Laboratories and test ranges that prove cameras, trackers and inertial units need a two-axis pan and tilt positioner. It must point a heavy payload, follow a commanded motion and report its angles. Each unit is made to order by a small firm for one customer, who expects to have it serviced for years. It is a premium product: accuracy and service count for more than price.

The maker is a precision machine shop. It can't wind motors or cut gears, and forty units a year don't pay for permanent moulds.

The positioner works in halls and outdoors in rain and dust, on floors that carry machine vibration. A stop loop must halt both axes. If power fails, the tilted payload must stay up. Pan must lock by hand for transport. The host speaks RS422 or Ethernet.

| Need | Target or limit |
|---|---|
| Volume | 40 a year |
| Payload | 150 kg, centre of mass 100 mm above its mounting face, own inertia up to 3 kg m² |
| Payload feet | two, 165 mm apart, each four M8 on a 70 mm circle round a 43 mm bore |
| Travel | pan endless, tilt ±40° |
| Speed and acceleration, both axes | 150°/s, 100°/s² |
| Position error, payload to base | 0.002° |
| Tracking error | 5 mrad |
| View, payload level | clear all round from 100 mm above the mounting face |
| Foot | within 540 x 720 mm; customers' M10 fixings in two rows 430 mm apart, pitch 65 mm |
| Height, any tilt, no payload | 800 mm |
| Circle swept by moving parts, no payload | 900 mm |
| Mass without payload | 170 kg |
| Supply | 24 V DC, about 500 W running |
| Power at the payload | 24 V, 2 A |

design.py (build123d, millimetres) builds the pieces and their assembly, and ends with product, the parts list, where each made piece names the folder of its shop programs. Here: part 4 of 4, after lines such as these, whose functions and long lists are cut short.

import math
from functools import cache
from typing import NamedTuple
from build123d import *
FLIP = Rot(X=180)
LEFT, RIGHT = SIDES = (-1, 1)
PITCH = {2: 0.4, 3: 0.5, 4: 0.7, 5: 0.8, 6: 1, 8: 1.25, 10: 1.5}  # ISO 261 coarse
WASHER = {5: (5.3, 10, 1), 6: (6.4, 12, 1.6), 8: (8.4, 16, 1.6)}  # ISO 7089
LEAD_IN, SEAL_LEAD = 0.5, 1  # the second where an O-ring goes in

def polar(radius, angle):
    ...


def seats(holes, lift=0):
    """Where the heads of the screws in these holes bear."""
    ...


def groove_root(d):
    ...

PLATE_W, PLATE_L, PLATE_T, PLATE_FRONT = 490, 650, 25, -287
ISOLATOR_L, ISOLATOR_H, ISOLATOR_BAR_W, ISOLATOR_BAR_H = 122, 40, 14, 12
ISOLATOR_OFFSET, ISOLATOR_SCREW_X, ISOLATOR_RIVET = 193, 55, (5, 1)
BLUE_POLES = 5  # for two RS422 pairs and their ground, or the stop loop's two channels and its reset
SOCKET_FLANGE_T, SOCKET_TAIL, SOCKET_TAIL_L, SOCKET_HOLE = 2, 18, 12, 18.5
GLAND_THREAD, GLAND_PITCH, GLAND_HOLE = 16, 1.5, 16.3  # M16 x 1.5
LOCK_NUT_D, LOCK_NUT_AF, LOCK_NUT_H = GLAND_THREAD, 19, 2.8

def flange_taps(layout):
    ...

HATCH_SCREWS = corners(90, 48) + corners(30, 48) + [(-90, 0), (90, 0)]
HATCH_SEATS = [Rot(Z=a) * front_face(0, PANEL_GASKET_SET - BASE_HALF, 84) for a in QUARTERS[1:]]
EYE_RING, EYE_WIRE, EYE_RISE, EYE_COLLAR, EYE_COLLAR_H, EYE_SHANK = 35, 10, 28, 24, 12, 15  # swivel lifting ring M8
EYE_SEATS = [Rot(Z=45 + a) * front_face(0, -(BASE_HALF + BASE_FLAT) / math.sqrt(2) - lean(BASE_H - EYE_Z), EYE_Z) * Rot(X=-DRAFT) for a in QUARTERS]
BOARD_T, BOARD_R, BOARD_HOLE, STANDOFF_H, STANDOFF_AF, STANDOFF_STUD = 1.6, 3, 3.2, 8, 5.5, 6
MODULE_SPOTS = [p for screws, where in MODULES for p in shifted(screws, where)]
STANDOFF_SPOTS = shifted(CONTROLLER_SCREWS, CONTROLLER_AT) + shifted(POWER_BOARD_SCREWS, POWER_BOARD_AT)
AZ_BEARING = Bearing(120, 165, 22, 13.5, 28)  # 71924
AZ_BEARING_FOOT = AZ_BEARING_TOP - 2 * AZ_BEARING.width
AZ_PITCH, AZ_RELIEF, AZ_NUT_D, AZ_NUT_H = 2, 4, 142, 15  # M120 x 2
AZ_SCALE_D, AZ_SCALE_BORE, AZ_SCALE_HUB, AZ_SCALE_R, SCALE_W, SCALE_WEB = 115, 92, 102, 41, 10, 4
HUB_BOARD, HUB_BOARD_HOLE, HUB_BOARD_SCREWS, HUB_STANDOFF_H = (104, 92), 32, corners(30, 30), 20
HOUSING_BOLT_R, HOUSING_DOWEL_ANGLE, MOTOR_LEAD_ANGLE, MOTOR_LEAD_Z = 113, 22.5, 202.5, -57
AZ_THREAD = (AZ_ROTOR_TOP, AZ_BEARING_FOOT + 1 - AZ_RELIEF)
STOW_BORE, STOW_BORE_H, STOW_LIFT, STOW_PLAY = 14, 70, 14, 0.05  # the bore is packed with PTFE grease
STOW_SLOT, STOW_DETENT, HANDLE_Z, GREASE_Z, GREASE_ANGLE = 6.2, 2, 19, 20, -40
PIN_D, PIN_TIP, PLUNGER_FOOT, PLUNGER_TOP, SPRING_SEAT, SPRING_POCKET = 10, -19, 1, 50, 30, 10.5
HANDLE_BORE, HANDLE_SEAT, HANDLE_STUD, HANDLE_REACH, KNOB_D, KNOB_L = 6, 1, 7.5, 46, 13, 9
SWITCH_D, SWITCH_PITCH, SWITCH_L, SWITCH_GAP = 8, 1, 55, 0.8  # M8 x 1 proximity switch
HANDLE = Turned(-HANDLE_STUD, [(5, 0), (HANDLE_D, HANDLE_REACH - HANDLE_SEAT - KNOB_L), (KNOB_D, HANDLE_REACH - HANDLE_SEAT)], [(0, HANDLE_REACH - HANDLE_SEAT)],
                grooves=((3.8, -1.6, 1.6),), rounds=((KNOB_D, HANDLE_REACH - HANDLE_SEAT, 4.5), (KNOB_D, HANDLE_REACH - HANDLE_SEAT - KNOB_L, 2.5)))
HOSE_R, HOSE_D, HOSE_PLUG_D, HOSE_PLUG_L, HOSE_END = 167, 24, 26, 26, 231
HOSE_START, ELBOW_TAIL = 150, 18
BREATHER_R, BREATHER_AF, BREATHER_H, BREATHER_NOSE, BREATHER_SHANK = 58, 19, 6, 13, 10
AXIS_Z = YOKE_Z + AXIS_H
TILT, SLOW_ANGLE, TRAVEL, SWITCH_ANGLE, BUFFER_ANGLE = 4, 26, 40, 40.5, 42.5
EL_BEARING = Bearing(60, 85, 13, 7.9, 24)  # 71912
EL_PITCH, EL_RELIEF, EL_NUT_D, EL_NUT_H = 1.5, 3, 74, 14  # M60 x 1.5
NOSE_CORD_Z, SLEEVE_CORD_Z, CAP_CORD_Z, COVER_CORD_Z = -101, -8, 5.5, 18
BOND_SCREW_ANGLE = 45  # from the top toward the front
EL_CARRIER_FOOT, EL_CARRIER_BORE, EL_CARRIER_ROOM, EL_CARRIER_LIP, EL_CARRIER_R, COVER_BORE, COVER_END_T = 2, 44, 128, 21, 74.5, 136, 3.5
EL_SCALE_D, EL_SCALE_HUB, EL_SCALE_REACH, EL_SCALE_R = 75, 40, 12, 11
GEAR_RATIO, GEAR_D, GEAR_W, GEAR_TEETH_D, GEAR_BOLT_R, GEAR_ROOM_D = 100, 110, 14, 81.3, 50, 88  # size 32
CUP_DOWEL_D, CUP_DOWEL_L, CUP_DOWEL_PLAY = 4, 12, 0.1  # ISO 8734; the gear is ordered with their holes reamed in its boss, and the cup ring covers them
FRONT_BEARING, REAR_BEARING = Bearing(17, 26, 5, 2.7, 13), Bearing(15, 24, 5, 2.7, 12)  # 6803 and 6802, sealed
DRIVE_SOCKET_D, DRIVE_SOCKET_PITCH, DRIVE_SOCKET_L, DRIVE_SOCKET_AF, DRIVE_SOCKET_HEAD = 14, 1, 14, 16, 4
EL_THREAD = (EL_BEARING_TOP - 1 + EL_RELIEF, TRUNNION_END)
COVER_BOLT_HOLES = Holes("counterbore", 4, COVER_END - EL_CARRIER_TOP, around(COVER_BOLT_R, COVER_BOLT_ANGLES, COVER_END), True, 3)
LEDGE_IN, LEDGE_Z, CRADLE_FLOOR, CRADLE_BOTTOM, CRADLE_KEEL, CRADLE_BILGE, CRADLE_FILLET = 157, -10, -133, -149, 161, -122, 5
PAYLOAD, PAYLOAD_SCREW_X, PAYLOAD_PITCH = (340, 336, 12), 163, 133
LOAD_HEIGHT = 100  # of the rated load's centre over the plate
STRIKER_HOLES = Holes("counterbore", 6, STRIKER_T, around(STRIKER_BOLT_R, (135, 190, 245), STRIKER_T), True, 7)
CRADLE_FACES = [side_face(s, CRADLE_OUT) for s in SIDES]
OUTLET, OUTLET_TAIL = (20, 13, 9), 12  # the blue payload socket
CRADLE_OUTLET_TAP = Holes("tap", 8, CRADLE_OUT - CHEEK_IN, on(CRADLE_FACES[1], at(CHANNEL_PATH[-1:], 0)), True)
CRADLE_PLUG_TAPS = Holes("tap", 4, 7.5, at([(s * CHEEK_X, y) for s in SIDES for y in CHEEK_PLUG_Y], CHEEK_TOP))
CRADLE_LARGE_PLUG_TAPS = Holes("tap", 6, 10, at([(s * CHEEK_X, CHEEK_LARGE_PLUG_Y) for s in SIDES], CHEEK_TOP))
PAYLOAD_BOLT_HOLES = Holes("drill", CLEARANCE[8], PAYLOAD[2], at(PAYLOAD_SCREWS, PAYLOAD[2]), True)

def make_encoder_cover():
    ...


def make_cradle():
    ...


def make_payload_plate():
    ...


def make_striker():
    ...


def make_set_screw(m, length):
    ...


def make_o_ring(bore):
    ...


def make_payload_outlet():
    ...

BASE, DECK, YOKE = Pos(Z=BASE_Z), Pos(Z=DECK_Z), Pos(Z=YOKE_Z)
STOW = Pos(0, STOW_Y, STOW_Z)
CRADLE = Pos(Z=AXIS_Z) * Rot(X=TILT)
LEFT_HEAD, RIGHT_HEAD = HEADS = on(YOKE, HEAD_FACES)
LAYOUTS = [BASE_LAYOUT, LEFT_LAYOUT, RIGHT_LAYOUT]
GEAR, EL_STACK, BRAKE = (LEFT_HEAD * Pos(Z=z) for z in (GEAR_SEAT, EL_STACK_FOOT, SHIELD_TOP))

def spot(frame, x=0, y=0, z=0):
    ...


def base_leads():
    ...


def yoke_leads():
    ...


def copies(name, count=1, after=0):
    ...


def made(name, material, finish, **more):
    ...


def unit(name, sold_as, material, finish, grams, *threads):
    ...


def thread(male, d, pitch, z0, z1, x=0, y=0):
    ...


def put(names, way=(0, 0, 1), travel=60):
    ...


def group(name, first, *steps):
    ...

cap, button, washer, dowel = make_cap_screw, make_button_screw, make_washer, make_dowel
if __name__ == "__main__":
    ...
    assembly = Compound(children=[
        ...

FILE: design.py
        RIGHT_HEAD * make_encoder_cover(),  # Encoder cover-1
        RIGHT_HEAD * Pos(Z=COVER_CORD_Z) * make_o_ring(groove_root(COVER_BORE)),  # Cover O-ring-1
        *[RIGHT_HEAD * p * cap(4, 22) for p in seats(COVER_BOLT_HOLES)],  # Encoder cover screw

        CRADLE * make_cradle(),  # Cradle-1
        CRADLE * CRADLE_FACES[1] * make_striker(),  # Striker-1
        *[CRADLE * CRADLE_FACES[1] * p * cap(6, 25) for p in seats(STRIKER_HOLES)],  # Striker screw
        *[CRADLE * p * make_set_screw(4, 6) for p in CRADLE_PLUG_TAPS.places],  # Cheek plug
        *[CRADLE * p * make_set_screw(6, 8) for p in CRADLE_LARGE_PLUG_TAPS.places],  # Large cheek plug
        CRADLE * CRADLE_OUTLET_TAP.places[0] * Pos(Z=-CRADLE_OUTLET_TAP.depth) * FLIP * make_payload_outlet(),  # Payload socket-1
        CRADLE * Pos(Z=LEDGE_Z) * make_payload_plate(),  # Payload plate-1
        *[CRADLE * Pos(Z=LEDGE_Z) * p * washer(8) for p in PAYLOAD_BOLT_HOLES.places],  # Payload washer
        *[CRADLE * Pos(Z=LEDGE_Z) * p * cap(8, 30) for p in seats(PAYLOAD_BOLT_HOLES, WASHER[8][2])],  # Payload screw
    ])

    GREEN, CAST, ALLOY, SHEET = "#4b5526 paint", "aluminium A356", "aluminium 6061-T6", "aluminium 5052-H32"
    STANDARD = {
        "Foot screw": "ISO4762 M6x25", "Flange washer": "ISO7089 M6", "Flange screw": "ISO4762 M6x30", "Earth screw": "ISO7380 M3x6",
        "Bottom screw": "ISO4762 M4x10", "Module screw": "ISO4762 M4x8", "Board screw": "ISO7380 M3x6", "Top dowel": "ISO2338 6x16",
        "Top washer": "ISO7089 M5", "Top screw": "ISO4762 M5x25", "Socket screw": "ISO4762 M5x16", "Housing O-ring": "ORING 244x2",
        "Housing dowel": "ISO2338 6x20", "Housing screw": "ISO4762 M6x25", "Azimuth gland screw": "ISO4762 M5x16", "Lower carrier screw": "ISO4762 M5x20",
        "Azimuth ring screw": "ISO4762 M3x10", "Read head screw": "ISO4762 M3x16", "Dust cover screw": "ISO4762 M3x35", "Slip ring screw": "ISO4762 M3x8",
        "Fork screw": "ISO4762 M4x10", "Yoke dowel": "ISO2338 8x30", "Yoke screw": "ISO4762 M8x35", "Hub O-ring": "ORING 143x2",
        "Hub cover screw": "ISO10642 M3x8", "Head plug": "ISO4026 M6x8", "Buffer washer": "ISO7089 M8", "Buffer screw": "ISO7380 M8x30",
        "Bracket screw": "ISO4762 M4x12", "Stow body screw": "ISO10642 M4x10", "Panel screw": "ISO7380 M3x8", "Connector screw": "ISO7045 M2x5",
        "Sleeve O-ring": "ORING 143x2", "Sleeve screw": "ISO4762 M5x16", "Sleeve dowel": "ISO2338 4x12", "Elevation gland screw": "ISO4762 M4x12",
        "Trunnion screw": "ISO4762 M8x80", "Trunnion dowel": "ISO2338 6x20", "Carrier O-ring": "ORING 135x2", "Encoder shaft screw": "ISO4762 M5x20",
        "Output hub screw": "ISO4762 M5x16", "Cup screw": "ISO4762 M5x20", "Spline screw": "ISO4762 M5x25",
        "Nose screw": "ISO4762 M6x12", "Tail screw": "ISO4762 M4x8", "Frame O-ring": "ORING 107x2", "Frame screw": "ISO4762 M5x16",
        "Stator key screw": "ISO4026 M4x8", "Shield screw": "ISO4762 M3x12", "Brake screw": "ISO4762 M3x20", "Bonding screw": "ISO7380 M4x6",
        "Motor cover O-ring": "ORING 143x2", "Motor cover screw": "ISO4762 M4x20", "Stator screw": "ISO4762 M4x60", "Rotor screw": "ISO4762 M4x60",
        "Encoder carrier screw": "ISO10642 M4x12", "Elevation ring screw": "ISO4762 M3x10", "Encoder cover screw": "ISO4762 M4x22",
        "Striker screw": "ISO4762 M6x25", "Cheek plug": "ISO4026 M4x6", "Large cheek plug": "ISO4026 M6x8", "Payload washer": "ISO7089 M8",
        "Hub board screw": "ISO7380 M3x6", "Grease plug": "ISO7380 M3x6", "Hatch screw": "ISO10642 M3x8", "Stow dowel": "ISO2338 5x8",
        "Gland O-ring": "ORING 162x2", "Nose O-ring": "ORING 97x2", "Cover O-ring": "ORING 133x2",
        "Payload screw": "ISO4762 M8x30", "Stow switch nut": "ISO4035 M8x1", "Limit switch nut": "ISO4035 M8x1"}
    SCREW_FINISH = {"Encoder cover screw": GREEN, "Bonding screw": GREEN, **dict.fromkeys(
        ("Socket screw", "Striker screw", "Payload washer", "Trunnion screw", "Output hub screw", "Cup screw", "Spline screw"), "blackened steel")}
    AZ_MOTOR_NAME = "frameless torque motor 180 x 50, bore 100, bolted, 25 N m, 60 N m peak, 24 V 9 A, thermistor"
    EL_MOTOR_NAME = "frameless motor 100 x 15, bore 62, 2.4 N m, wound for 24 V, 0.08 N m per A, Hall sensors, thermistor"
    REDUCER = "strain wave reducer, cup component set 32, 100 to 1, 137 N m"
    FRONT_NAME, REAR_NAME = (f"deep groove ball bearing {number} 2RS, {size.bore} x {size.outer} x {size.width}" for number, size in ((6803, FRONT_BEARING), (6802, REAR_BEARING)))
    MAIN_BEARING = "angular contact ball bearing 71924 P4, 120 x 165 x 22, matched back to back"
    TRUNNION_BEARING = "angular contact ball bearing 71912 P4, 60 x 85 x 13, matched back to back"
    LOWER_BEARING = "deep groove ball bearing 61819, 95 x 120 x 13"
    AZ_ENCODER, EL_ENCODER = (f"absolute optical ring encoder {d}, 26 bit, BiSS-C, 5 V" for d in (AZ_SCALE_D, EL_SCALE_D))
    SLIP_RING = "slip ring 56 x 170, 36 ways, 6 x 20 A and 30 x 2 A"
    BRAKE_NAME = "spring-applied power-off brake 3.2 N m, 24 V 0.5 A, bore 10, 71 x 19"
    BUFFER_NAME, CONNECTOR = "polyurethane buffer 28 x 14 on a flanged steel sleeve", f"square flange circular connector, shell 21, {BLUE_POLES} poles of 10 A"
    PROXIMITY, LOCK_NUT = "inductive proximity switch M8 x 1 x 55, 2 mm range, PNP, 24 V", "hex lock nut M16x1.5, 19 across flats, 2.8 high"
    switch_thread, nut_thread = thread(True, SWITCH_D, SWITCH_PITCH, 0, SWITCH_L), thread(False, GLAND_THREAD, GLAND_PITCH, 0, LOCK_NUT_H)
    GROMMET = "slit sleeve grommet for a {:g} mm hole, {:g} mm bore, EPDM"
    SHAFT_NUT = "precision lock nut M{} x {}, {} x {}, locked on its thread by three brass pads"
    HARDENED_DOWEL = "hardened dowel pin {} m6 x {}, steel, ISO 8734"
    socket_thread = thread(True, DRIVE_SOCKET_D, DRIVE_SOCKET_PITCH, 0, -DRIVE_SOCKET_L)
    RISE, SINK, FRONT, BACK = (0, 0, 1), (0, 0, -1), (0, -1, 0), (0, 1, 0)
    CRADLE_UP, CRADLE_FRONT = tuple(Vector(RISE).rotate(Axis.X, TILT)), tuple(Vector(FRONT).rotate(Axis.X, TILT))

    def panel_group(name, k):
        """A panel with its connectors, and the names of all that is on it."""
        def mine(piece, count):
            return copies(piece, count(LAYOUTS[k]), sum(count(layout) for layout in LAYOUTS[:k]))

        blue = zip(mine("Flange connector", lambda p: len(p.blue)), mine("Connector insert", lambda p: len(p.blue)))
        steps = [put(list(pair), FRONT) for pair in blue] + [put(names, way) for names, way in (
            (mine("Data connector", lambda p: len(p.data)), FRONT), (mine("Connector screw", lambda p: len(flange_taps(p).places)), FRONT),
            (mine("Round connector", lambda p: len(p.black)), FRONT), (mine("Connector nut", lambda p: len(p.black)), BACK),
            (mine("Status lamp", lambda p: len(p.lamp)), BACK)) if names]
        return [put(f"Arm panel gasket-{k}" if k else "Base panel gasket-1", FRONT), group(name.lower(), f"{name}-1", *steps), put(f"@{name.lower()}", FRONT),
                put(mine("Panel screw", lambda p: len(p.screws)), FRONT)]

    def cartridge(k, name, sleeve, grommets):
        """A trunnion in its bearings and sleeve; it goes into the head from outside. The right one locates the cradle."""
        out, inward, located = (SIDES[k], 0, 0), (-SIDES[k], 0, 0), SIDES[k] == RIGHT
        return [group(f"{name} pin", f"Trunnion-{k + 1}", put(copies("Trunnion dowel", 2, 2 * k), inward), put("Lead bung-1" if located else copies("Output dowel", 4), out)),
                group(f"{name} sleeve", sleeve, put(f"Sleeve O-ring-{k + 1}", inward, 120), put([f"Nose O-ring-{k + 1}", f"Trunnion seal-{k + 1}"], inward),
                      put(grommets, inward), put(f"Bonding screw-{k + 1}", (0, *polar(1, 90 + BOND_SCREW_ANGLE))), *[put("Bearing spacer-1", out, 120)] * located,
                      *[put([f"Trunnion bearing outer-{n}", f"Trunnion bearing inner-{n}"], out, 120) for n in (2 * k + 1, 2 * k + 2)],
                      *[put("Elevation gland-1", out, 100), put(copies("Elevation gland screw", 6), out, 100)] * located,
                      put(f"@{name} pin", inward, 100), put(f"Elevation nut-{k + 1}", out, 100)),
                put(f"@{name} sleeve", out, 180), put(copies("Sleeve screw", 6, 6 * k), out), put(copies("Trunnion screw", 4, 4 * k), out, 180)]

    def names_in(steps):
        return [n for s in steps for n in (names_in(s["steps"]) if "steps" in s else s["put"]) if n[0] != "@"]

    TO_LEFT, TO_RIGHT = (LEFT, 0, 0), (RIGHT, 0, 0)
    base_steps = [
        {"put": ["Bottom plate-1"]}, put(copies("Isolator", 4)), put(copies("Foot screw", 8), SINK),
        group("shaft", "Azimuth shaft-1", put("V-ring-1", SINK, 220), put("Yoke dowel-1")),
        group("gland", "Azimuth gland-1", put("Gland O-ring-1", SINK)),
        group("spindle", "Azimuth housing-1", put("Housing dowel-1", SINK, 160),
              *[put([f"Main bearing outer-{n}", f"Main bearing inner-{n}"], RISE, 90) for n in (1, 2)],
              put("@gland"), put(copies("Azimuth gland screw", 8)), put("@shaft", RISE, 220), put("Azimuth nut-1", SINK, 140),
              put(["Azimuth stator-1", "Azimuth windings-1"], SINK, 120), put(copies("Stator screw", 8), SINK, 120), put("Housing grommet-1", (*polar(1, MOTOR_LEAD_ANGLE), 0)),
              put("Azimuth rotor-1", SINK, 120), put(copies("Rotor screw", 8), SINK, 120), put("Lower carrier-1", SINK), put(copies("Lower carrier screw", 6), SINK),
              put(["Lower bearing outer-1", "Lower bearing inner-1"], SINK), put(["Azimuth encoder ring-1", "Azimuth read head-1"], SINK),
              put(copies("Azimuth ring screw", 6) + copies("Read head screw", 2), SINK), put("Dust cover-1", SINK), put(copies("Dust cover screw", 4), SINK),
              put(["Slip ring stator-1", "Slip ring rotor-1"], SINK, 260), put(copies("Slip ring screw", 4), SINK), put("Slip ring fork-1"), put(copies("Fork screw", 2))),
        group("deck", "Top plate-1", put("Housing O-ring-1"), put("@spindle", RISE, 220), put(copies("Housing screw", 8), SINK, 220),
              put("Rim cord-1", SINK, 220), put("Stow socket-1"), put(copies("Socket screw", 2)), put("Service lead-1"), put("Elbow nut-1", SINK, 220)),
        group("base", "Base-1", put(copies("Top dowel", 2)),
              put(copies("Servo drive", 2) + ["Converter-1", "Ethernet module-1", "Shunt regulator-1", "Safety relay-1", "Azimuth relay-1"], RISE, 200),
              put(copies("Module screw", len(MODULE_SPOTS)), RISE, 200), put(copies("Standoff", len(STANDOFF_SPOTS)), RISE, 200),
              put(["Controller board-1", "Power board-1"], RISE, 200), put(copies("Board screw", len(STANDOFF_SPOTS)), RISE, 200),
              put("@deck", RISE, 220), put(copies("Top washer", 8)), put(copies("Top screw", 8)),
              put("Bottom gasket-1", SINK), put("Bottom cover-1", SINK), put(copies("Bottom screw", 8), SINK), put("Earth screw-1", FRONT),
              *[put(name, seat.z_axis.direction) for name, seat in zip(copies("Lifting ring", 4), EYE_SEATS)]),
        put("@base", RISE, 80), put(copies("Flange washer", 8), RISE, 300), put(copies("Flange screw", 8), RISE, 300), *panel_group("Base panel", 0),
        *[put(names, seat.z_axis.direction) for k, seat in enumerate(HATCH_SEATS)
          for names in (f"Hatch gasket-{k + 1}", f"Hatch-{k + 1}", copies("Hatch screw", len(HATCH_SCREWS), k * len(HATCH_SCREWS)))]]
    yoke_steps = [
        put("Labyrinth ring-1"),
        group("yoke", "Yoke-1", put(copies("Head plug", 6)), put("Sleeve dowel-1", TO_LEFT), put("Sleeve dowel-2", TO_RIGHT), put("Breather-1", TO_LEFT),
              *[put([f"Buffer-{n}", f"Buffer sleeve-{n}"], TO_LEFT) for n in (1, 2)], put(copies("Buffer washer", 2), TO_LEFT), put(copies("Buffer screw", 2), TO_LEFT)),
        put("@yoke", RISE, 80), put(copies("Yoke screw", 8), RISE, 420),
        group("stow pin", "Stow body-1", put("Stow spring-1", SINK, 90), put("Stow plunger-1", SINK, 90), put("Grease plug-1", (*polar(1, GREASE_ANGLE), 0)),
              put(copies("Stow dowel", 2), BACK), put("Stow bracket-1", BACK), put(copies("Stow body screw", 2), BACK)),
        {"put": ["@stow pin"], "path": [[0, 0, 12], [0, -120, 0]]}, put(copies("Bracket screw", 4), FRONT), put("Stow handle-1", TO_LEFT),
        *[{"put": [name], "path": [[0, 70, 0], [0, 0, 360]]} for name in ("Stow switch-1", "Stow switch nut-1")],
        put(copies("Hub standoff", 4), RISE, 420), put("Hub board-1", RISE, 420), put(copies("Hub board screw", 4), RISE, 420),
        *panel_group("Left panel", 1), *panel_group("Right panel", 2),
        group("hub cover", "Hub cover-1", put("Hub O-ring-1", SINK)), put("@hub cover", RISE, 360), put(copies("Hub cover screw", 2), RISE, 360)]

    drive_steps = [
        group("output hub", "Output hub-1", put(copies("Cup dowel", 4), TO_LEFT)),
        put("@output hub", TO_LEFT, 100), put(copies("Output hub screw", 4), TO_LEFT, 100),
        put("Flexspline-1", TO_LEFT, 100), put("Cup ring-1", TO_LEFT, 100), put(copies("Cup screw", 8), TO_LEFT, 100),
        put("Circular spline-1", TO_LEFT), put(copies("Spline screw", 12), TO_LEFT),
        group("rotor", "Motor shaft-1", put("Elevation rotor-1", TO_LEFT), put(["Front bearing outer-1", "Front bearing inner-1"], TO_RIGHT),
              put(["Rear bearing outer-1", "Rear bearing inner-1"], TO_LEFT), put(["Gear key-1", "Brake key-1"])),
        group("shield", "Motor shield-1", put(["Motor socket-1", "Sensor socket-1", "Shield grommet-1"], TO_LEFT)),
        group("motor", "Motor frame-1", put("Frame O-ring-1", TO_RIGHT), put(["Elevation stator-1", "Elevation windings-1"], TO_LEFT),
              put("Stator key screw-1", BACK), put("Stator key screw-2", FRONT), put("@rotor", TO_LEFT, 80), put("@shield", TO_LEFT), put(copies("Shield screw", 6), TO_LEFT),
              put(["Brake body-1", "Brake rotor-1"], TO_LEFT), put(copies("Brake screw", 3) + ["Tail washer-1"], TO_LEFT), put("Tail screw-1", TO_LEFT),
              put("Wave generator-1", TO_RIGHT), put("Nose washer-1", TO_RIGHT), put("Nose screw-1", TO_RIGHT)),
        put("@motor", TO_LEFT, 80), put(copies("Frame screw", 4), TO_LEFT, 80),
        put("Motor cover O-ring-1", TO_LEFT, 80), put("Motor cover-1", TO_LEFT, 80), put(copies("Motor cover screw", 6), TO_LEFT, 90)]
    cradle_steps = [
        group("cradle", "Cradle-1", put("Striker-1", TO_RIGHT), put(copies("Striker screw", 3), TO_RIGHT),
              put(copies("Cheek plug", 4) + copies("Large cheek plug", 2), CRADLE_UP), put("Payload socket-1", TO_LEFT)),
        put("@cradle", FRONT, 400), *cartridge(0, "left", "Gear sleeve-1", copies("Sleeve grommet", 2)), *cartridge(1, "right", "Bearing sleeve-1", copies("Sleeve grommet", 3, 2)),
        *drive_steps,
        group("encoder shaft", "Encoder shaft-1", put("Limit vane-1", TO_RIGHT, 80)),
        put("@encoder shaft", TO_RIGHT, 100), put(copies("Encoder shaft screw", 4), TO_RIGHT, 100),
        group("encoder carrier", "Encoder carrier-1", put("Carrier O-ring-1", TO_LEFT), put(copies("Carrier grommet", 3) + ["Cover O-ring-1"], TO_RIGHT),
              put(copies("Limit switch", 2), TO_RIGHT, 80), put(copies("Limit switch nut", 2), TO_RIGHT)),
        put("@encoder carrier", TO_RIGHT, 80), put(copies("Encoder carrier screw", 3), TO_RIGHT), put(["Elevation encoder ring-1", "Elevation read head-1"], TO_RIGHT),
        put(copies("Elevation ring screw", 4) + copies("Read head screw", 2, 2), TO_RIGHT), put("Encoder cover-1", TO_RIGHT), put(copies("Encoder cover screw", 6), TO_RIGHT),
        {"put": ["Payload plate-1"], "path": [[round(v, 2) for v in Vector(CRADLE_UP) * 2], [round(v, 2) for v in Vector(CRADLE_FRONT) * 400]]},
        put(copies("Payload washer", 6), CRADLE_UP, 120), put(copies("Payload screw", 6), CRADLE_UP, 120)]

    def all_of(*pieces):
        return [n for n in names_in(base_steps + yoke_steps + cradle_steps) if n.rpartition("-")[0] in pieces]

    stow_body = all_of("Stow plunger", "Stow handle")
    rotor_body = all_of("Motor shaft", "Elevation rotor", "Front bearing inner", "Rear bearing inner", "Gear key", "Brake key", "Brake rotor", "Wave generator",
                        "Nose washer", "Nose screw", "Tail washer", "Tail screw")
    cradle_body = all_of("Cradle", "Striker", "Striker screw", "Cheek plug", "Large cheek plug", "Payload socket", "Payload plate", "Payload washer", "Payload screw",
                         "Trunnion", "Trunnion dowel", "Trunnion screw", "Trunnion bearing inner", "Elevation nut", "Lead bung", "Output dowel", "Output hub",
                         "Output hub screw", "Cup dowel", "Flexspline", "Cup ring", "Cup screw", "Encoder shaft", "Encoder shaft screw", "Limit vane", "Elevation encoder ring",
                         "Elevation ring screw")
    yoke_body = (all_of("Azimuth shaft", "V-ring", "Yoke dowel", "Main bearing inner", "Azimuth nut", "Azimuth rotor", "Rotor screw", "Lower bearing inner",
                        "Azimuth encoder ring", "Azimuth ring screw", "Slip ring rotor", "Slip ring fork", "Fork screw")
                 + [n for n in names_in(yoke_steps + cradle_steps) if n not in stow_body + rotor_body + cradle_body])

    product = {
        "name": "Two-axis tracking turntable",
        "yearly": 40,
        "pieces": {
            **made("Bottom plate", "mild steel S235", "steel"),
            **made("Base", CAST, GREEN), **made("Yoke", CAST, GREEN), **made("Cradle", CAST, GREEN),
            **made("Top plate", ALLOY, "anodised aluminium"), **made("Payload plate", "aluminium 7075-T6", "anodised aluminium"),
            **made("Bottom cover", SHEET, GREEN), **made("Bottom gasket", "rubber EPDM", "black rubber"),
            **made("Hatch", SHEET, GREEN), **made("Hatch gasket", "rubber EPDM", "black rubber"),
            **made("Base panel gasket", "rubber EPDM", "black rubber"), **made("Arm panel gasket", "rubber EPDM", "black rubber"),
            **made("Base panel", SHEET, "anodised aluminium"), **made("Left panel", SHEET, "anodised aluminium"), **made("Right panel", SHEET, "anodised aluminium"),
            **made("Controller board", "FR4", "green"), **made("Power board", "FR4", "green"), **made("Hub board", "FR4", "green"),
            **made("Azimuth housing", ALLOY, "anodised aluminium"), **made("Labyrinth ring", ALLOY, "anodised aluminium"),
            **made("Azimuth shaft", "alloy steel 42CrMo4", "steel", threads=[thread(True, AZ_BEARING.bore, AZ_PITCH, *AZ_THREAD)]),
            **made("Azimuth gland", ALLOY, "anodised aluminium"), **made("Lower carrier", ALLOY, "aluminium"), **made("Dust cover", ALLOY, "aluminium"),
            **made("Slip ring fork", "stainless steel 304", "stainless steel"), **made("Hub cover", ALLOY, "#8b898a paint"),
            **made("Stow body", "stainless steel 303", "stainless steel"), **made("Stow bracket", "mild steel S235", "blackened steel"),
            **made("Stow plunger", "stainless steel 420", "stainless steel", threads=[
                {"male": False, "d": 5, "pitch": PITCH[5], "from": [-HANDLE_SEAT, 0, HANDLE_Z], "to": [STOW_BORE / 2 - LEAD_IN, 0, HANDLE_Z]}]),
            **made("Stow handle", "stainless steel 420", "stainless steel", threads=[thread(True, 5, PITCH[5], -HANDLE_STUD, HANDLE.grooves[0][1])]),
            **made("Stow spring", "stainless steel 304", "stainless steel"), **made("Stow socket", "steel C45", "blackened steel"),
            **made("Bearing sleeve", ALLOY, GREEN, inside="aluminium"), **made("Gear sleeve", ALLOY, GREEN, inside="aluminium"),
            **made("Elevation gland", ALLOY, "aluminium"), **made("Bearing spacer", "stainless steel 304", "stainless steel"),
            **made("Trunnion", "alloy steel 42CrMo4", "nickel", threads=[thread(True, EL_BEARING.bore, EL_PITCH, *EL_THREAD)]),
            **made("Output hub", "steel C45", "blackened steel"), **made("Cup ring", "steel C45", "blackened steel"), **made("Motor shaft", "steel C45", "steel"),
            **made("Motor frame", ALLOY, "aluminium"), **made("Motor shield", ALLOY, "aluminium"),
            **made("Motor cover", ALLOY, GREEN), **made("Encoder shaft", "steel C45", "blackened steel"),
            **made("Limit vane", "steel DC01", "zinc steel"), **made("Encoder carrier", ALLOY, GREEN), **made("Encoder cover", ALLOY, GREEN),
            **made("Striker", "mild steel S235", "blackened steel"),
            **{name: {"bought": sold_as, **({} if "O-ring" in name else {"finish": SCREW_FINISH.get(name, "stainless steel")})} for name, sold_as in STANDARD.items()},
            **unit("Isolator", "wire rope isolator 122 x 42 x 40, 7 mm rope, 8 loops, 90 kg", "stainless steel 304", "stainless steel", 480,
                   *[thread(False, 6, PITCH[6], z, z + ISOLATOR_BAR_H, s * ISOLATOR_SCREW_X) for s in SIDES for z in (0, ISOLATOR_H - ISOLATOR_BAR_H)]),
            **unit("Lifting ring", "swivel lifting ring M8 x 15, 300 kg in any direction", "alloy steel", "zinc steel", 110, thread(True, 8, PITCH[8], -EYE_SHANK, 0)),
            **{name: entry for piece, high, grams in (("Standoff", STANDOFF_H, 1.78), ("Hub standoff", HUB_STANDOFF_H, 4.45)) for name, entry in unit(
                piece, f"male-female hexagon standoff M3 x {high} + 6, 5.5 across flats, brass", "brass", "brass", grams,
                thread(True, 3, PITCH[3], 0, -STANDOFF_STUD), thread(False, 3, PITCH[3], high, high - STANDOFF_STUD)).items()},
            **unit("Servo drive", "three-phase servo drive 24 V, 25 A, 50 A peak, CANopen, with inputs for BiSS-C, Hall sensors, thermistor and limit switches, "
                                  "safe torque off and brake output", "aluminium", "black anodised aluminium", 240),
            **unit("Shunt regulator", "shunt regulator with braking resistor, 26.5 V, 50 W, 500 W peak", "aluminium", "black anodised aluminium", 60),
            **unit("Safety relay", "two-channel safety relay 24 V 2 W, force-guided contacts, monitored reset, delayed outputs", "PC", "#e0c010 plastic", 200),
            **unit("Azimuth relay", "motor-shorting relay 24 V 2 W, two changeover contacts of 30 A, potted", "PC", "black plastic", 60),
            **unit("Converter", "DC converter 24 V to 5 V, 15 W", "aluminium", "aluminium", 80),
            **unit("Ethernet module", "serial to Ethernet module 5 V 1 W", "ABS", "blue plastic", 35),
            **unit("Stow switch", PROXIMITY, "brass", "nickel", 14, switch_thread), **unit("Limit switch", PROXIMITY, "brass", "nickel", 14, switch_thread),
            **unit("Service lead", "moulded service lead in 24 mm conduit, M16 elbow and round plug", "PA6", "black plastic", 150,
                   thread(True, GLAND_THREAD, GLAND_PITCH, 0, -ELBOW_TAIL, HOSE_R)),
            **unit("Elbow nut", LOCK_NUT, "brass", "nickel", 3.1, nut_thread), **unit("Connector nut", LOCK_NUT, "brass", "nickel", 3.1, nut_thread),
            **unit("Main bearing outer", MAIN_BEARING, "bearing steel", "ground steel", 500), **unit("Main bearing inner", MAIN_BEARING, "bearing steel", "ground steel", 650),
            **unit("Lower bearing outer", LOWER_BEARING, "bearing steel", "ground steel", 135), **unit("Lower bearing inner", LOWER_BEARING, "bearing steel", "ground steel", 160),
            **unit("Front bearing outer", FRONT_NAME, "bearing steel", "ground steel", 3.7), **unit("Front bearing inner", FRONT_NAME, "bearing steel", "ground steel", 4.3),
            **unit("Rear bearing outer", REAR_NAME, "bearing steel", "ground steel", 3.4), **unit("Rear bearing inner", REAR_NAME, "bearing steel", "ground steel", 3.8),
            **unit("Azimuth nut", SHAFT_NUT.format(AZ_BEARING.bore, AZ_PITCH, AZ_NUT_D, AZ_NUT_H), "steel", "blackened steel", 520, thread(False, AZ_BEARING.bore, AZ_PITCH, 0, AZ_NUT_H)),
            **unit("Elevation nut", SHAFT_NUT.format(EL_BEARING.bore, EL_PITCH, EL_NUT_D, EL_NUT_H), "steel", "blackened steel", 160, thread(False, EL_BEARING.bore, EL_PITCH, 0, EL_NUT_H)),
            **unit("Trunnion bearing outer", TRUNNION_BEARING, "bearing steel", "ground steel", 85),
            **unit("Trunnion bearing inner", TRUNNION_BEARING, "bearing steel", "ground steel", 105),
            **unit("V-ring", "V-ring seal VA-150, NBR", "rubber NBR", "black rubber", 25),
            **unit("Housing grommet", GROMMET.format(10, 8), "rubber EPDM", "black rubber", 0.35), **unit("Shield grommet", GROMMET.format(10, 8), "rubber EPDM", "black rubber", 0.35),
            **unit("Sleeve grommet", GROMMET.format(14, 12), "rubber EPDM", "black rubber", 0.5), **unit("Carrier grommet", GROMMET.format(14, 12), "rubber EPDM", "black rubber", 0.5),
            **unit("Lead bung", "slit sealing insert 22.5 x 10 for a 20 mm bore and a 4 mm lead, EPDM", "rubber EPDM", "black rubber", 4.3),
            **unit("Rim cord", "O-ring cord 2 mm, NBR, spliced to a ring", "rubber NBR", "black rubber", 5.5),
            **unit("Nose washer", "large or penny washer ISO7093 M6, 18 x 1.6, zinc steel", "steel", "zinc steel", 2.79),
            **unit("Tail washer", "large or penny washer ISO7093 M4, 12 x 1, zinc steel", "steel", "zinc steel", 0.77),
            **unit("Trunnion seal", "rotary shaft seal 70 x 90 x 10, type A, nbr", "rubber NBR", "black rubber", 55),
            **unit("Azimuth stator", AZ_MOTOR_NAME, "laminated silicon steel", "steel", 3600), **unit("Azimuth windings", AZ_MOTOR_NAME, "copper, potted", "copper", 750),
            **unit("Azimuth rotor", AZ_MOTOR_NAME, "steel ring with neodymium magnets", "nickel", 2520),
            **unit("Elevation stator", EL_MOTOR_NAME, "laminated silicon steel", "steel", 255), **unit("Elevation windings", EL_MOTOR_NAME, "copper, potted", "copper", 255),
            **unit("Elevation rotor", EL_MOTOR_NAME, "steel ring with neodymium magnets", "nickel", 177),
            **unit("Circular spline", REDUCER, "ductile iron", "blackened steel", 445), **unit("Flexspline", REDUCER, "alloy steel", "steel", 178),
            **unit("Wave generator", REDUCER, "bearing steel", "ground steel", 267),
            **unit("Output dowel", HARDENED_DOWEL.format(5, 16), "hardened steel, 60 HRC", "ground steel", 2.47),
            **unit("Cup dowel", HARDENED_DOWEL.format(CUP_DOWEL_D, CUP_DOWEL_L), "hardened steel, 60 HRC", "ground steel", 1.18),
            **unit("Motor socket", "circular panel socket M14 x 1, keyed, 3 poles of 25 A and earth", "brass", "nickel", 14, socket_thread),
            **unit("Sensor socket", "circular panel socket M14 x 1, keyed, 8 poles of 2 A", "brass", "nickel", 14, socket_thread),
            **unit("Azimuth encoder ring", AZ_ENCODER, "stainless steel", "stainless steel", 400), **unit("Azimuth read head", AZ_ENCODER, "aluminium", "black plastic", 18),
            **unit("Elevation encoder ring", EL_ENCODER, "stainless steel", "stainless steel", 330), **unit("Elevation read head", EL_ENCODER, "aluminium", "black plastic", 18),
            **unit("Slip ring stator", SLIP_RING, "aluminium", "black anodised aluminium", 620), **unit("Slip ring rotor", SLIP_RING, "brass", "brass", 380),
            **unit("Brake body", BRAKE_NAME, "steel", "zinc steel", 400), **unit("Brake rotor", BRAKE_NAME, "steel with friction linings", "blackened steel", 50),
            **unit("Gear key", "parallel key DIN6885 A 5 x 5 x 12, steel C45", "steel C45", "steel", 2.14),
            **unit("Brake key", "parallel key DIN6885 A 3 x 3 x 10, steel C45", "steel C45", "steel", 0.66),
            **unit("Buffer", BUFFER_NAME, "TPU", "#e8d416 plastic", 7), **unit("Buffer sleeve", BUFFER_NAME, "steel", "zinc steel", 16),
            **unit("Breather", "pressure-balancing breather M8, stainless", "stainless steel", "stainless steel", 18, thread(True, 8, PITCH[8], 0, -BREATHER_SHANK)),
            **unit("Flange connector", CONNECTOR, "aluminium", "nickel", 16), **unit("Connector insert", CONNECTOR, "PBT-GF30", "#1359b8 plastic", 6),
            **unit("Data connector", "square flange circular data connector, shell 18, shielded", "aluminium", "nickel", 14),
            **unit("Round connector", "round panel connector, L-coded, 4 poles of 16 A, M16 x 1.5 mounting", "PA6", "black plastic", 12, thread(True, GLAND_THREAD, GLAND_PITCH, 0, -SOCKET_TAIL_L)),
            **unit("Status lamp", "LED light bar 20 x 3.6, 5 V 20 mA, self-adhesive", "PC", "#23272a plastic", 3),
            **unit("Payload socket", "payload panel socket M8, 4 poles, 4 A", "PA6", "#0c3a86 plastic", 5, thread(True, 8, PITCH[8], 0, -OUTLET_TAIL)),
        },
        "bodies": {"base": ["Base-1"], "yoke": yoke_body, "cradle": cradle_body, "elevation rotor": rotor_body, "stow pin": stow_body},
        # Dowels (m6) and the lip seals' jackets are drawn at their nominal sizes; their tolerances make the press
        # All screws have thread locker. Threads that pass an outer wall have sealant, and connectors and elbow their own sealing washers
        # The screws of cup, circular spline and output hub are class 12.9, tightened to 9 N m. Hardened dowels in both faces of the hub bear peak and brake torque.
        # The elevation stator is bonded, and keyed by two screws; frame and shield shut it in. Its rotor is bonded on the steel shaft.
        "joins": [["Elevation stator-1", "Motor frame-1", "glue"], ["Elevation rotor-1", "Motor shaft-1", "glue"],
                  ["Status lamp-1", "Base panel-1", "glue"], ["Status lamp-2", "Left panel-1", "glue"],
                  ["V-ring-1", "Azimuth shaft-1", "press"], ["Yoke dowel-1", "Azimuth shaft-1", "press"], ["Housing dowel-1", "Azimuth housing-1", "press"],
                  ["Lead bung-1", "Trunnion-2", "press"], ["Housing grommet-1", "Azimuth housing-1", "press"], ["Shield grommet-1", "Motor shield-1", "press"],
                  *[[n, "Encoder carrier-1", "press"] for n in copies("Carrier grommet", 3)],
                  *[[n, "Gear sleeve-1", "press"] for n in copies("Sleeve grommet", 2) + ["Trunnion seal-1"]],
                  *[[n, "Bearing sleeve-1", "press"] for n in copies("Sleeve grommet", 3, 2) + ["Trunnion seal-2"]],
                  *[[n, "Stow body-1", "press"] for n in copies("Stow dowel", 2)], *[[n, "Trunnion-1", "press"] for n in copies("Output dowel", 4)],
                  *[[n, "Output hub-1", "press"] for n in copies("Cup dowel", 4)],
                  *[[n, "Base-1", "press"] for n in copies("Top dowel", 2)], *[[n, "Yoke-1", "press"] for n in copies("Sleeve dowel", 2)],
                  *[[n, "Motor shaft-1", "press"] for n in ("Front bearing inner-1", "Rear bearing inner-1")],
                  *[[n, "Azimuth shaft-1", "press"] for n in copies("Main bearing inner", 2) + ["Lower bearing inner-1"]],
                  *[[n, f"Trunnion-{k + 1}", "press"] for k in range(2) for n in copies("Trunnion bearing inner", 2, 2 * k) + copies("Trunnion dowel", 2, 2 * k)]],
        # Elevation: beyond 26 degrees the slow switch holds the drive to 53 degrees a second, from which it stops by 40 at its rated 100 degrees/s2.
        #   At 40.5 the limit switch trips the drive and its brake, which stop the rated load within 1.7 degrees; the striker meets a buffer at 42.5.
        "joints": [
            {"name": "azimuth", "type": "hinge", "on": "base", "moves": "yoke", "at": spot(DECK, z=AZ_BEARING_FOOT + AZ_BEARING.width), "axis": [0, 0, 1],
             "after": {"stow.slide": STOW_LIFT}},
            {"name": "elevation", "type": "hinge", "on": "yoke", "moves": "cradle", "at": [0, 0, AXIS_Z], "axis": [1, 0, 0], "range": [-TRAVEL - TILT, TRAVEL - TILT]},
            {"name": "elevation rotor", "type": "hinge", "on": "yoke", "moves": "elevation rotor", "at": spot(EL_STACK), "axis": [1, 0, 0]},
            {"name": "stow", "type": "turn-slide", "on": "yoke", "moves": "stow pin", "at": spot(STOW, z=HANDLE_Z), "axis": [0, 0, 1],
             "range": {"slide": [0, STOW_LIFT], "turn": [0, 180]}, "after": {"stow.slide": STOW_LIFT}}],
        "couples": [{"follows": "elevation rotor", "drive": "elevation", "ratio": -GEAR_RATIO, "between": ["Wave generator-1", "Flexspline-1"], "unit": True}],
        "stops": [{"joint": "stow.slide", "at": end, "between": ["Stow handle-1", "Stow body-1"]} for end in (0, STOW_LIFT)],
        "springs": [{"copy": "Stow spring-1", "from": ["stow pin", spot(STOW, z=SPRING_SEAT)], "to": ["yoke", spot(STOW, z=STOW_BORE_H)]}],
        # Elevation: 24.5 A, 50 A peak, at 0.08 N m per A, through 100 to 1 at 70%. The brake holds 320 N m at the cradle.
        "drives": [{"joint": "azimuth", "by": ["Azimuth stator-1", "Azimuth rotor-1"], "rated": 25, "peak": 60, "speed": 150, "brake": False},  # parked by the stow pin
                   {"joint": "elevation", "by": ["Elevation stator-1", "Elevation rotor-1"], "rated": 137, "peak": 280, "speed": 150, "brake": True}],
        "tools": [{"on": "Payload plate-1", "at": spot(CRADLE, z=LEDGE_Z + PAYLOAD[2] + LOAD_HEIGHT), "payload_kg": 150}],
        "carries": [{"on": ["Payload plate-1"], "newtons": 1500}],
        # 24 V input: base panel's round connector, two poles of 16 A a side, to the power board's 30 A fuse and surge clamp. 21 A running, 32 A at most.
        # 24 V drives: one lead to each servo drive, whose input current is limited to 12 A (azimuth) and 16 A (elevation). The shunt regulator takes what they brake.
        # 24 V auxiliary, 4 A: converter, safety relay, azimuth relay, brake, and through the slip ring the proximity switches, the arm panels' power sockets and the payload socket.
        #   It crosses the slip ring on three 2 A ways in parallel, and so does its return; the power board's 4 A fuse protects them.
        # 5 V, 3 A: from the converter to the controller board, which feeds the lamps and the Ethernet module, and makes 3.3 V. It commands the drives over CAN.
        # Azimuth motor, 0.4 ohm, 2.8 N m per A, 9 A, 22 A peak: servo drive 1, azimuth relay, through the housing's wall, with its thermistor.
        #   Without 24 V the relay's two changeover contacts part two phases from the drive and join them to the third, so that the motor brakes itself.
        #   The azimuth read head goes to that drive's feedback socket, and commutates it.
        # Elevation motor, 0.048 ohm, 24.5 A, 50 A peak: servo drive 2, slip ring (two ways a phase), hub board, left arm. Its Hall sensors and thermistor, and the
        #   elevation read head on the cradle's side of the gear, reach that drive's feedback socket by hub board and slip ring. Each drive feeds its own sensors.
        # Brake, 0.5 A: drive 2's brake output, the safety relay's contact and the power board's switch in series, then slip ring, hub board, left arm.
        # Stow switch (on only while the pin is lifted), limit and slow switch (on only inside their angle): hub board, slip ring, controller board, and on by wire
        #   to drive 1's enable and drive 2's limit inputs. Sync sockets: right arm, hub board, slip ring, controller board.
        # Stop: both channels of the loop and the reset button come in at the base panel's right-hand connector, and go to the safety relay. When the loop opens,
        #   both drives brake to rest under power; after 0.5 s the relay takes their torque off and closes the brake, until it is reset. It switches no motor current.
        #   Cradle and yoke pass each other like shears, so the turntable runs behind a fence whose gate lies in that loop.
        # The leads are tied down behind each plug and every 100 mm, and the payload lead is bedded in sealant along the cheek's channel
        "cables": base_leads() + yoke_leads(),
        # Each rotor goes into its stator on a guide mandrel, through housings that are open at both ends. The yoke's leads are plugged into the hub board and
        #   laid up the arms before the hub is closed; their other plugs hang out of the heads, and pass the sleeves' ways when these go in.
        "order": base_steps + yoke_steps + cradle_steps,
        "show": [{"move": {"stow.slide": STOW_LIFT}, "seconds": 0.4}, {"move": {"stow.turn": 180}, "seconds": 0.5},
                 {"move": {"azimuth": 70, "elevation": -TRAVEL - TILT}, "seconds": 1.6}, {"move": {"azimuth": 200, "elevation": TRAVEL - TILT}, "seconds": 2},
                 {"move": {"azimuth": 360, "elevation": 0}, "seconds": 2.2}],
        "spec": {"grams": 152000, "size": [752, PLATE_L, 698], "volts": 24, "watts": 500},
    }
